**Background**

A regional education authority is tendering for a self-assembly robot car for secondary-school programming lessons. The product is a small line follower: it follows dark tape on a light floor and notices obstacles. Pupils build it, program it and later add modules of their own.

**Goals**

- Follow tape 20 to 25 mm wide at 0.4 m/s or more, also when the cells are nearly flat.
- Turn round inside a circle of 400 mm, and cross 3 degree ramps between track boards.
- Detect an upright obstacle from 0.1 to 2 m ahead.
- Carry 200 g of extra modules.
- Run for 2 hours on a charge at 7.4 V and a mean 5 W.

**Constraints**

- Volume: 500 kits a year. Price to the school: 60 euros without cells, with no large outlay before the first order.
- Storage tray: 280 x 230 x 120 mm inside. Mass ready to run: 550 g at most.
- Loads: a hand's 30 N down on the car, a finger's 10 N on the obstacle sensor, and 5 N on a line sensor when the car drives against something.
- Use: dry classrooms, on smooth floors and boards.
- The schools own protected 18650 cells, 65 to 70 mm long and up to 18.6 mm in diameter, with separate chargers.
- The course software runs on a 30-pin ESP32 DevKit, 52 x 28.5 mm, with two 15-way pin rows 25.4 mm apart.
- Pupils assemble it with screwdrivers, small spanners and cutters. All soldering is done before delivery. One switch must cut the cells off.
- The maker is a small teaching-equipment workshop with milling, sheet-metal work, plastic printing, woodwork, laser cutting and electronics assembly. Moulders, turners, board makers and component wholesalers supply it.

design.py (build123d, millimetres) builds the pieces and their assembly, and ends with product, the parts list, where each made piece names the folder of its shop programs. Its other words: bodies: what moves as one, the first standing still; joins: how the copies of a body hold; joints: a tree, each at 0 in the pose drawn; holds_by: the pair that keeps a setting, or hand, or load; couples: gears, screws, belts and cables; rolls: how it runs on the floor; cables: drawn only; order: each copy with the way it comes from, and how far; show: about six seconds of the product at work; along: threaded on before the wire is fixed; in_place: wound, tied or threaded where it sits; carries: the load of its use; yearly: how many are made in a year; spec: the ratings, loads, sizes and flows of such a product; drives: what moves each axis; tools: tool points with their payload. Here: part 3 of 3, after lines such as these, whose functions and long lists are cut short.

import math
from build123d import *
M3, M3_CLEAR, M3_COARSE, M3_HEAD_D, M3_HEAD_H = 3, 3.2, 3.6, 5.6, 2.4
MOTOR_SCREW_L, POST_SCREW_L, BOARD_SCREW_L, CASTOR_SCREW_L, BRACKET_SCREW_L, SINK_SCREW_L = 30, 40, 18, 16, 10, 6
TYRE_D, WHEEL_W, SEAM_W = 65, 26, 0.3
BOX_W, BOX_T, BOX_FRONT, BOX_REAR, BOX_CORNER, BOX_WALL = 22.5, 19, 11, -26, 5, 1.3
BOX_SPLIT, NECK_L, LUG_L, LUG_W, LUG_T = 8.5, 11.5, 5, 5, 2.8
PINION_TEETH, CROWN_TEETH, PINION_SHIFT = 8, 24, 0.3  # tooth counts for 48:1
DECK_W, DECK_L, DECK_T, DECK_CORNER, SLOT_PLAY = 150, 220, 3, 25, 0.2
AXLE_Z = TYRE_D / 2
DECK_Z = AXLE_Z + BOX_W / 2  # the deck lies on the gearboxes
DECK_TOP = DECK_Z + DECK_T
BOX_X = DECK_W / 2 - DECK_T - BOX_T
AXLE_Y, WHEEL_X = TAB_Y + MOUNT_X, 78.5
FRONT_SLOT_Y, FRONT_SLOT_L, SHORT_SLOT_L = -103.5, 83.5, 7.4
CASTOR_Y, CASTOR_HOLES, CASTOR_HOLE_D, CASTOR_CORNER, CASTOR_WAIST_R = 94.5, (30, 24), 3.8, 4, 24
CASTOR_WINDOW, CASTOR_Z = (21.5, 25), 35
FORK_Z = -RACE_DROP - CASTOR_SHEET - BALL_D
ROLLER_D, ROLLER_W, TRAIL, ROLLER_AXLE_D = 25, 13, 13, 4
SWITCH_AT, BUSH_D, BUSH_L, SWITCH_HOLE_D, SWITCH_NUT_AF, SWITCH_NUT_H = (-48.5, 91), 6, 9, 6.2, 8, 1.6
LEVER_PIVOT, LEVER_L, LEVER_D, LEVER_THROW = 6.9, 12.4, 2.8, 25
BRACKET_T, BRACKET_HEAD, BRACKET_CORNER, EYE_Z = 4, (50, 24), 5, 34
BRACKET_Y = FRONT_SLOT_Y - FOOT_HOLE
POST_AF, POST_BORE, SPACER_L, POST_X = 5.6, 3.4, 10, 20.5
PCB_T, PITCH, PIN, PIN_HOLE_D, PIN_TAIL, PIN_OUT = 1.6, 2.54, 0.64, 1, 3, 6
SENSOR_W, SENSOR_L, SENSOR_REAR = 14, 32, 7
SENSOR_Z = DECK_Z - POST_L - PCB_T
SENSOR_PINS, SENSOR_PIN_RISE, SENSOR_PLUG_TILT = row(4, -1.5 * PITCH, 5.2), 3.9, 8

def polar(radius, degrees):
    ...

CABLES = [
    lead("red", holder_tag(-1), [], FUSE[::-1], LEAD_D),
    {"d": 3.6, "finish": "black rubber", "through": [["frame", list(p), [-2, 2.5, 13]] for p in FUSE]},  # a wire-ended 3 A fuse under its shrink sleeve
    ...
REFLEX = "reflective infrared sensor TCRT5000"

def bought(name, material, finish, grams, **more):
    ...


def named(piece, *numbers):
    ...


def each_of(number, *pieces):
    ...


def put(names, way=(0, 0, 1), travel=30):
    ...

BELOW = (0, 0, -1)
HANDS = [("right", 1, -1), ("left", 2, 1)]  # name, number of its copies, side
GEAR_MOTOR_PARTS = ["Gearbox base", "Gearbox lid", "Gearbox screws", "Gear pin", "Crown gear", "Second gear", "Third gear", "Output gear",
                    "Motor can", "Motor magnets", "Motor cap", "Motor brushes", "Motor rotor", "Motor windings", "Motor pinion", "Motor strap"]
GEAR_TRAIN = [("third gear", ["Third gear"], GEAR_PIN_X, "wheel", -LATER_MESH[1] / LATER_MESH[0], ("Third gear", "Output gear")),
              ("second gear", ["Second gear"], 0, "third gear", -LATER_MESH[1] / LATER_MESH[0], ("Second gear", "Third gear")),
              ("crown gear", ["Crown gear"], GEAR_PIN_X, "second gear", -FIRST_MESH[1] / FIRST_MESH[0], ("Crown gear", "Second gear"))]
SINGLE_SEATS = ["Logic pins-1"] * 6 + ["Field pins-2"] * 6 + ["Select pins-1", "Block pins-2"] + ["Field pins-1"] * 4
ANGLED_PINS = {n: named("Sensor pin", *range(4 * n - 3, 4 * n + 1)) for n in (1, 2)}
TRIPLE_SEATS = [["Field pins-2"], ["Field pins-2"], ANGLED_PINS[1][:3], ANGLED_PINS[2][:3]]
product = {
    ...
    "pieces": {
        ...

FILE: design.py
        "Reflex emitter": bought(REFLEX, "epoxy", "#6aa0dc plastic", 0.02),
        "Reflex leads": bought(REFLEX, "copper", "tin", 0.06),
        "Single plug": bought("jumper lead plug, female, 1 way, 2.54 mm, 3 A", "PA66", "black plastic", 0.15),
        "Triple plug": bought("jumper lead plug, female, 3 ways, 2.54 mm, 3 A", "PA66", "black plastic", 0.45),
        "Post screw": bought(f"pan head machine screw DIN 7985 M3 x {POST_SCREW_L}", "steel", "zinc steel", 2.3,
                             threads=[{"male": True, "d": M3, "pitch": 0.5, "from": [0, 0, 0], "to": [0, 0, -POST_SCREW_L]}]),
        **{f"{name} screw": {"bought": f"ISO7045 M3x{length}"} for name, length in (
            ("Motor", MOTOR_SCREW_L), ("Castor", CASTOR_SCREW_L), ("Board", BOARD_SCREW_L), ("Bracket", BRACKET_SCREW_L), ("Sink", SINK_SCREW_L))},
        "Bracket washer": bought("large or penny washer ISO7093 M3, 9 x 0.8, zinc steel", "mild steel", "zinc steel", 0.35),
        "Motor nut": {"bought": "ISO10511 M3"},
        **{f"{name} nut": {"bought": "ISO4032 M3"} for name in ("Castor", "Board", "Post", "Bracket")},
    },
    "bodies": {
        "frame": ["Deck-1"],
        **{f"{hand} wheel": each_of(n, "Output gear", "Wheel rim", "Tyre") for hand, n, _ in HANDS},
        **{f"{hand} {body}": each_of(n, *pieces) for hand, n, _ in HANDS for body, pieces, *_ in GEAR_TRAIN},
        **{f"{hand} rotor": each_of(n, "Motor rotor", "Motor windings", "Motor pinion") for hand, n, _ in HANDS},
        "castor fork": ["Castor fork-1", "Castor axle-1"],
        "castor roller": ["Castor roller-1"],
        "switch lever": ["Switch lever-1"],
    },
    "joins": [
        *[[f"Wheel rim-{n}", f"Output gear-{n}", "press"] for n in (1, 2)],  # the ribs grip, and the flats carry the torque
        *[[f"Tyre-{n}", f"Wheel rim-{n}", "press"] for n in (1, 2)],  # stretched over the bead ribs
        *[[f"Cable tie-{n}", held, "tie"] for n in (1, 2) for held in ("Deck-1", "Cell holder-1")],
        ["Ranger cans-1", "Ranger bracket-1", "press"],  # on three barbs in each bore; the bores themselves have play
        *[[f"Motor tab-{n}", "Deck-1", "press"] for n in (1, 3)],  # the inner ones wedge in their slots; the outer ones lie in open notches
        *[[f"Switch sleeve-{n}", "Switch terminals-1", "press"] for n in (1, 2)],  # shrunk on
        *[[f"Sink pin-{n}", held, how] for n in (1, 2) for held, how in (("Heat sink-1", "press"), ("Driver board-1", "solder"))],
        *[[part, "Driver board-1", "solder"] for part in ("Bridge leads-1", "Regulator tab-1", "Motor clamps-1", "Motor clamps-2", "Supply clamps-1", "Logic pins-1", "Link pins-1")],
        *[[f"{part}-{n}", "Shield board-1", "solder"] for part in ("Socket strip", "Field pins", "Block pins") for n in (1, 2)],
        *[[part, "Shield board-1", "solder"] for part in ("Select pins-1", "Jack contacts-1")],
        *[[part, f"Sensor board-{n}", "solder"] for n in (1, 2) for part in ANGLED_PINS[n] + each_of(n, "Trimmer wiper", "Reflex leads")],
        *[[part, "Controller board-1", "solder"] for part in ("Controller can-1", "Controller pins-1")],
        *[[f"{name} header-{n}", f"{name} pins-{n}", "press"] for name in ("Field", "Block") for n in (1, 2)],
        # Sockets, shunts and plugs grip their pins with spring contacts, and pull off by hand
        *[["Controller pins-1", f"Socket strip-{n}", "press"] for n in (1, 2)],
        ["Black shunt-1", "Link pins-1", "press"],
        ["Yellow shunt-1", "Select pins-1", "press"],
        *[[f"Single plug-{n}", seat, "press"] for n, seat in enumerate(SINGLE_SEATS, 1)],
        *[[f"Triple plug-{n}", seat, "press"] for n, seats in enumerate(TRIPLE_SEATS, 1) for seat in seats],
    ],
    "joints": [
        *[{"name": f"{hand} wheel", "type": "hinge", "on": "frame", "moves": f"{hand} wheel", "at": [s * (BOX_X + BOX_T), AXLE_Y, AXLE_Z], "axis": [1, 0, 0]} for hand, _, s in HANDS],
        *[{"name": f"{hand} {body}", "type": "hinge", "on": "frame", "moves": f"{hand} {body}", "at": [s * (BOX_X + BOX_SPLIT), AXLE_Y - x, AXLE_Z], "axis": [1, 0, 0]}
          for hand, _, s in HANDS for body, _, x, *_ in GEAR_TRAIN],
        *[{"name": f"{hand} rotor", "type": "hinge", "on": "frame", "moves": f"{hand} rotor", "at": [s * (BOX_X + BOX_SPLIT), AXLE_Y - BOX_REAR, AXLE_Z], "axis": [0, -s, 0]} for hand, _, s in HANDS],
        {"name": "castor swivel", "type": "hinge", "on": "frame", "moves": "castor fork", "at": [0, CASTOR_Y, CASTOR_Z + FORK_Z], "axis": [0, 0, 1]},
        {"name": "castor roller", "type": "hinge", "on": "castor fork", "moves": "castor roller", "at": [0, CASTOR_Y + TRAIL, ROLLER_D / 2], "axis": [1, 0, 0]},
        {"name": "switch", "type": "hinge", "on": "frame", "moves": "switch lever", "at": [*SWITCH_AT, DECK_Z + LEVER_PIVOT], "axis": [1, 0, 0], "range": [0, LEVER_THROW],
         "holds_by": ["Switch lever-1", "Switch bush-1"]},  # the switch's own over-centre spring holds the lever
    ],
    "couples": [
        *[{"follows": f"{hand} {body}", "drive": f"{hand} {drive}", "ratio": ratio, "between": each_of(n, *mesh)} for hand, n, _ in HANDS for body, _, _, drive, ratio, mesh in GEAR_TRAIN],
        *[{"follows": f"{hand} rotor", "drive": f"{hand} crown gear", "ratio": -CROWN_TEETH / PINION_TEETH, "between": each_of(n, "Motor pinion", "Crown gear")} for hand, n, _ in HANDS],
    ],
    # Ratings at 6 V; the bridge drops about 2 V, so the motors get 5.4 V, and 6.4 V from full cells
    "drives": [{"joint": f"{hand} wheel", "by": each_of(n, "Motor can", "Motor rotor"), "rated": 0.02, "peak": 0.078, "speed": 1440, "brake": False} for hand, n, _ in HANDS],
    # Extra modules lie anywhere on the deck; their weight is taken at its middle
    "tools": [{"on": "Deck-1", "at": [0, 0, DECK_TOP], "payload_kg": 0.2}],
    "carries": [{"on": ["Deck-1"], "newtons": 2}],
    "rolls": {"along": [0, -1, 0], "wheels": [["right wheel", "Tyre-1"], ["left wheel", "Tyre-2"], ["castor roller", "Castor roller-1"]]},
    "cables": CABLES,
    "order": [
        {"put": ["Deck-1"]},
        put(named("Motor tab", 1, 2, 3, 4), travel=35),
        *[step for _, n, s in HANDS for step in (
            put(each_of(n, *GEAR_MOTOR_PARTS), BELOW),
            *[step for k in (2 * n - 1, 2 * n)[::s] for step in (  # the upper one first, its nut held in an open spanner from below
                put([f"Motor nut-{k}"], BELOW), put([f"Motor screw-{k}"], (s, 0, 0), 35))])],
        put(["Castor spacer-1"], BELOW),
        put(each_of(1, "Castor plate", "Castor rivet", "Castor balls", "Castor fork", "Castor axle", "Castor roller"), BELOW),
        put(named("Castor screw", 1, 2, 3, 4), BELOW, 40),
        put(named("Castor nut", 1, 2, 3, 4), travel=10),
        put(named("Skid", 1, 2), BELOW),
        put(named("Post screw", 3, 4), BELOW, 55),
        put(named("Post nut", 3, 4), travel=10),
        {"put": each_of(1, "Switch bush", "Switch case", "Switch terminals", "Switch lever"), "path": [[0, 0, -BUSH_L - 0.5], [0, *polar(LEVER_L, -90 - LEVER_THROW / 2)]]},
        {"put": ["Switch nut-1"], "path": [[0, 0, BUSH_L - DECK_T + 0.5], [0, *polar(LEVER_L, 90 - LEVER_THROW / 2)]]},
        put(named("Switch sleeve", 1, 2), BELOW, 10),
        {"group": "ranger", "steps": [  # pressed together on the bench, with the bracket's face backed
            {"put": ["Ranger bracket-1"]},
            put(each_of(1, "Ranger board", "Ranger cans", "Ranger mesh", "Ranger chips", "Ranger pins"), (0, 1, 0), 20)]},
        put(["@ranger"]),
        put(["Bracket nut-1"], (0, 1, 0), 15),  # its flat lies against the bracket's neck
        put(["Bracket washer-1"], BELOW, 10),
        put(["Bracket screw-1"], BELOW, 15),
        {"group": "bridge", "steps": [
            {"put": ["Heat sink-1", *named("Sink pin", 1, 2)]},
            put(["Bridge chip-1", "Bridge leads-1"], (0, -1, 0), 15),
            put(["Sink screw-1"], (0, -1, 0), 15)]},

        {"group": "driver", "steps": [
            {"put": ["Driver board-1"]},
            put(["Regulator chip-1", "Regulator tab-1"], travel=15),
            *[put(each_of(n, *unit), travel=15) for n, unit in ((1, ("Motor terminal", "Motor clamps")), (2, ("Motor terminal", "Motor clamps")), (1, ("Supply terminal", "Supply clamps")),
                                                                (1, ("Logic header", "Logic pins")), (1, ("Link header", "Link pins")), (1, ("Black shunt",)))],
            put(["@bridge"])]},
        {"group": "shield", "steps": [
            {"put": ["Shield board-1"]},
            put(named("Socket strip", 1, 2), travel=15),
            *[put(each_of(n, f"{name} header", f"{name} pins"), travel=15) for name, n in (("Field", 1), ("Field", 2), ("Block", 1), ("Block", 2), ("Select", 1))],
            put(["Barrel jack-1", "Jack contacts-1"], travel=15),
            put(["Yellow shunt-1"], travel=15)]},
        put(named("Board spacer", 1, 2, 3, 4), travel=15),
        put(["@driver"], travel=40),
        put(["@shield"], travel=45),
        put(named("Board screw", 1, 2, 3, 4), travel=45),
        put(named("Board nut", 1, 2, 3, 4), BELOW, 10),
        put(each_of(1, "Controller board", "Controller chips", "Controller can", "Controller pins")),
        *[step for hand, n, s in HANDS for step in (
            {"group": f"{hand} line sensor", "steps": [
                {"put": [f"Sensor board-{n}"]},
                put([f"Sensor header-{n}", *ANGLED_PINS[n]], travel=10),
                put(each_of(n, "Trimmer", "Trimmer wiper"), travel=10),
                put(each_of(n, "Reflex sensor", "Reflex emitter", "Reflex leads"), BELOW, 10),
                put([f"Post screw-{n}"], BELOW, 45),
                put([f"Sensor post-{n}"], travel=45)]},
            put([f"@{hand} line sensor"], BELOW, 15),
            put([f"Post nut-{n}"], travel=8),
            put(each_of(n, "Wheel rim", "Tyre"), (s, 0, 0), 15))],
        put(named("Single plug", *range(1, len(SINGLE_SEATS) + 1, 2)), travel=20),
        put(named("Single plug", *range(2, len(SINGLE_SEATS) + 1, 2)), travel=20),
        *[put([f"Triple plug-{n}"], travel=20) for n in (1, 2)],
        put(named("Triple plug", 3, 4), (0, *polar(1, SENSOR_PLUG_TILT)), 10),
        put(["Cell holder-1", "Cell contacts-1"], travel=40),
        put(["Front cell-1", "Rear cell-1"]),
        {"put": named("Cable tie", 1, 2), "in_place": "tied"},
    ],
    "show": [
        {"move": {"switch": LEVER_THROW}, "seconds": 0.5},
        {"move": {"roll": 250}, "seconds": 2.5},
        {"move": {"roll": 200, "castor swivel": 180}, "seconds": 1},
        {"move": {"roll": 0}, "seconds": 2},
    ],
    "spec": {"size": [2 * (WHEEL_X + WHEEL_W), 250, None], "grams": 480, "volts": 7.4, "watts": 5, "run_hours": 2,
             # A hand on the deck; a finger on the ranger; both motors pushing one line sensor against an obstacle.
             # The slim posts and the bracket's foot are not rated for a crash at full speed, or for a hand's full force.
             "loads": [{"on": "Deck-1", "newtons": 30, "way": [0, 0, -1], "at": [0, 30, DECK_TOP]},
                       {"on": "Ranger bracket-1", "newtons": 10, "way": [0, 1, 0], "at": [0, BRACKET_Y, DECK_TOP + EYE_Z]},
                       {"on": "Sensor board-1", "newtons": 5, "way": [0, 1, 0], "at": [-POST_X, FRONT_SLOT_Y + SENSOR_REAR - SENSOR_L, SENSOR_Z + PCB_T / 2]}]},
}
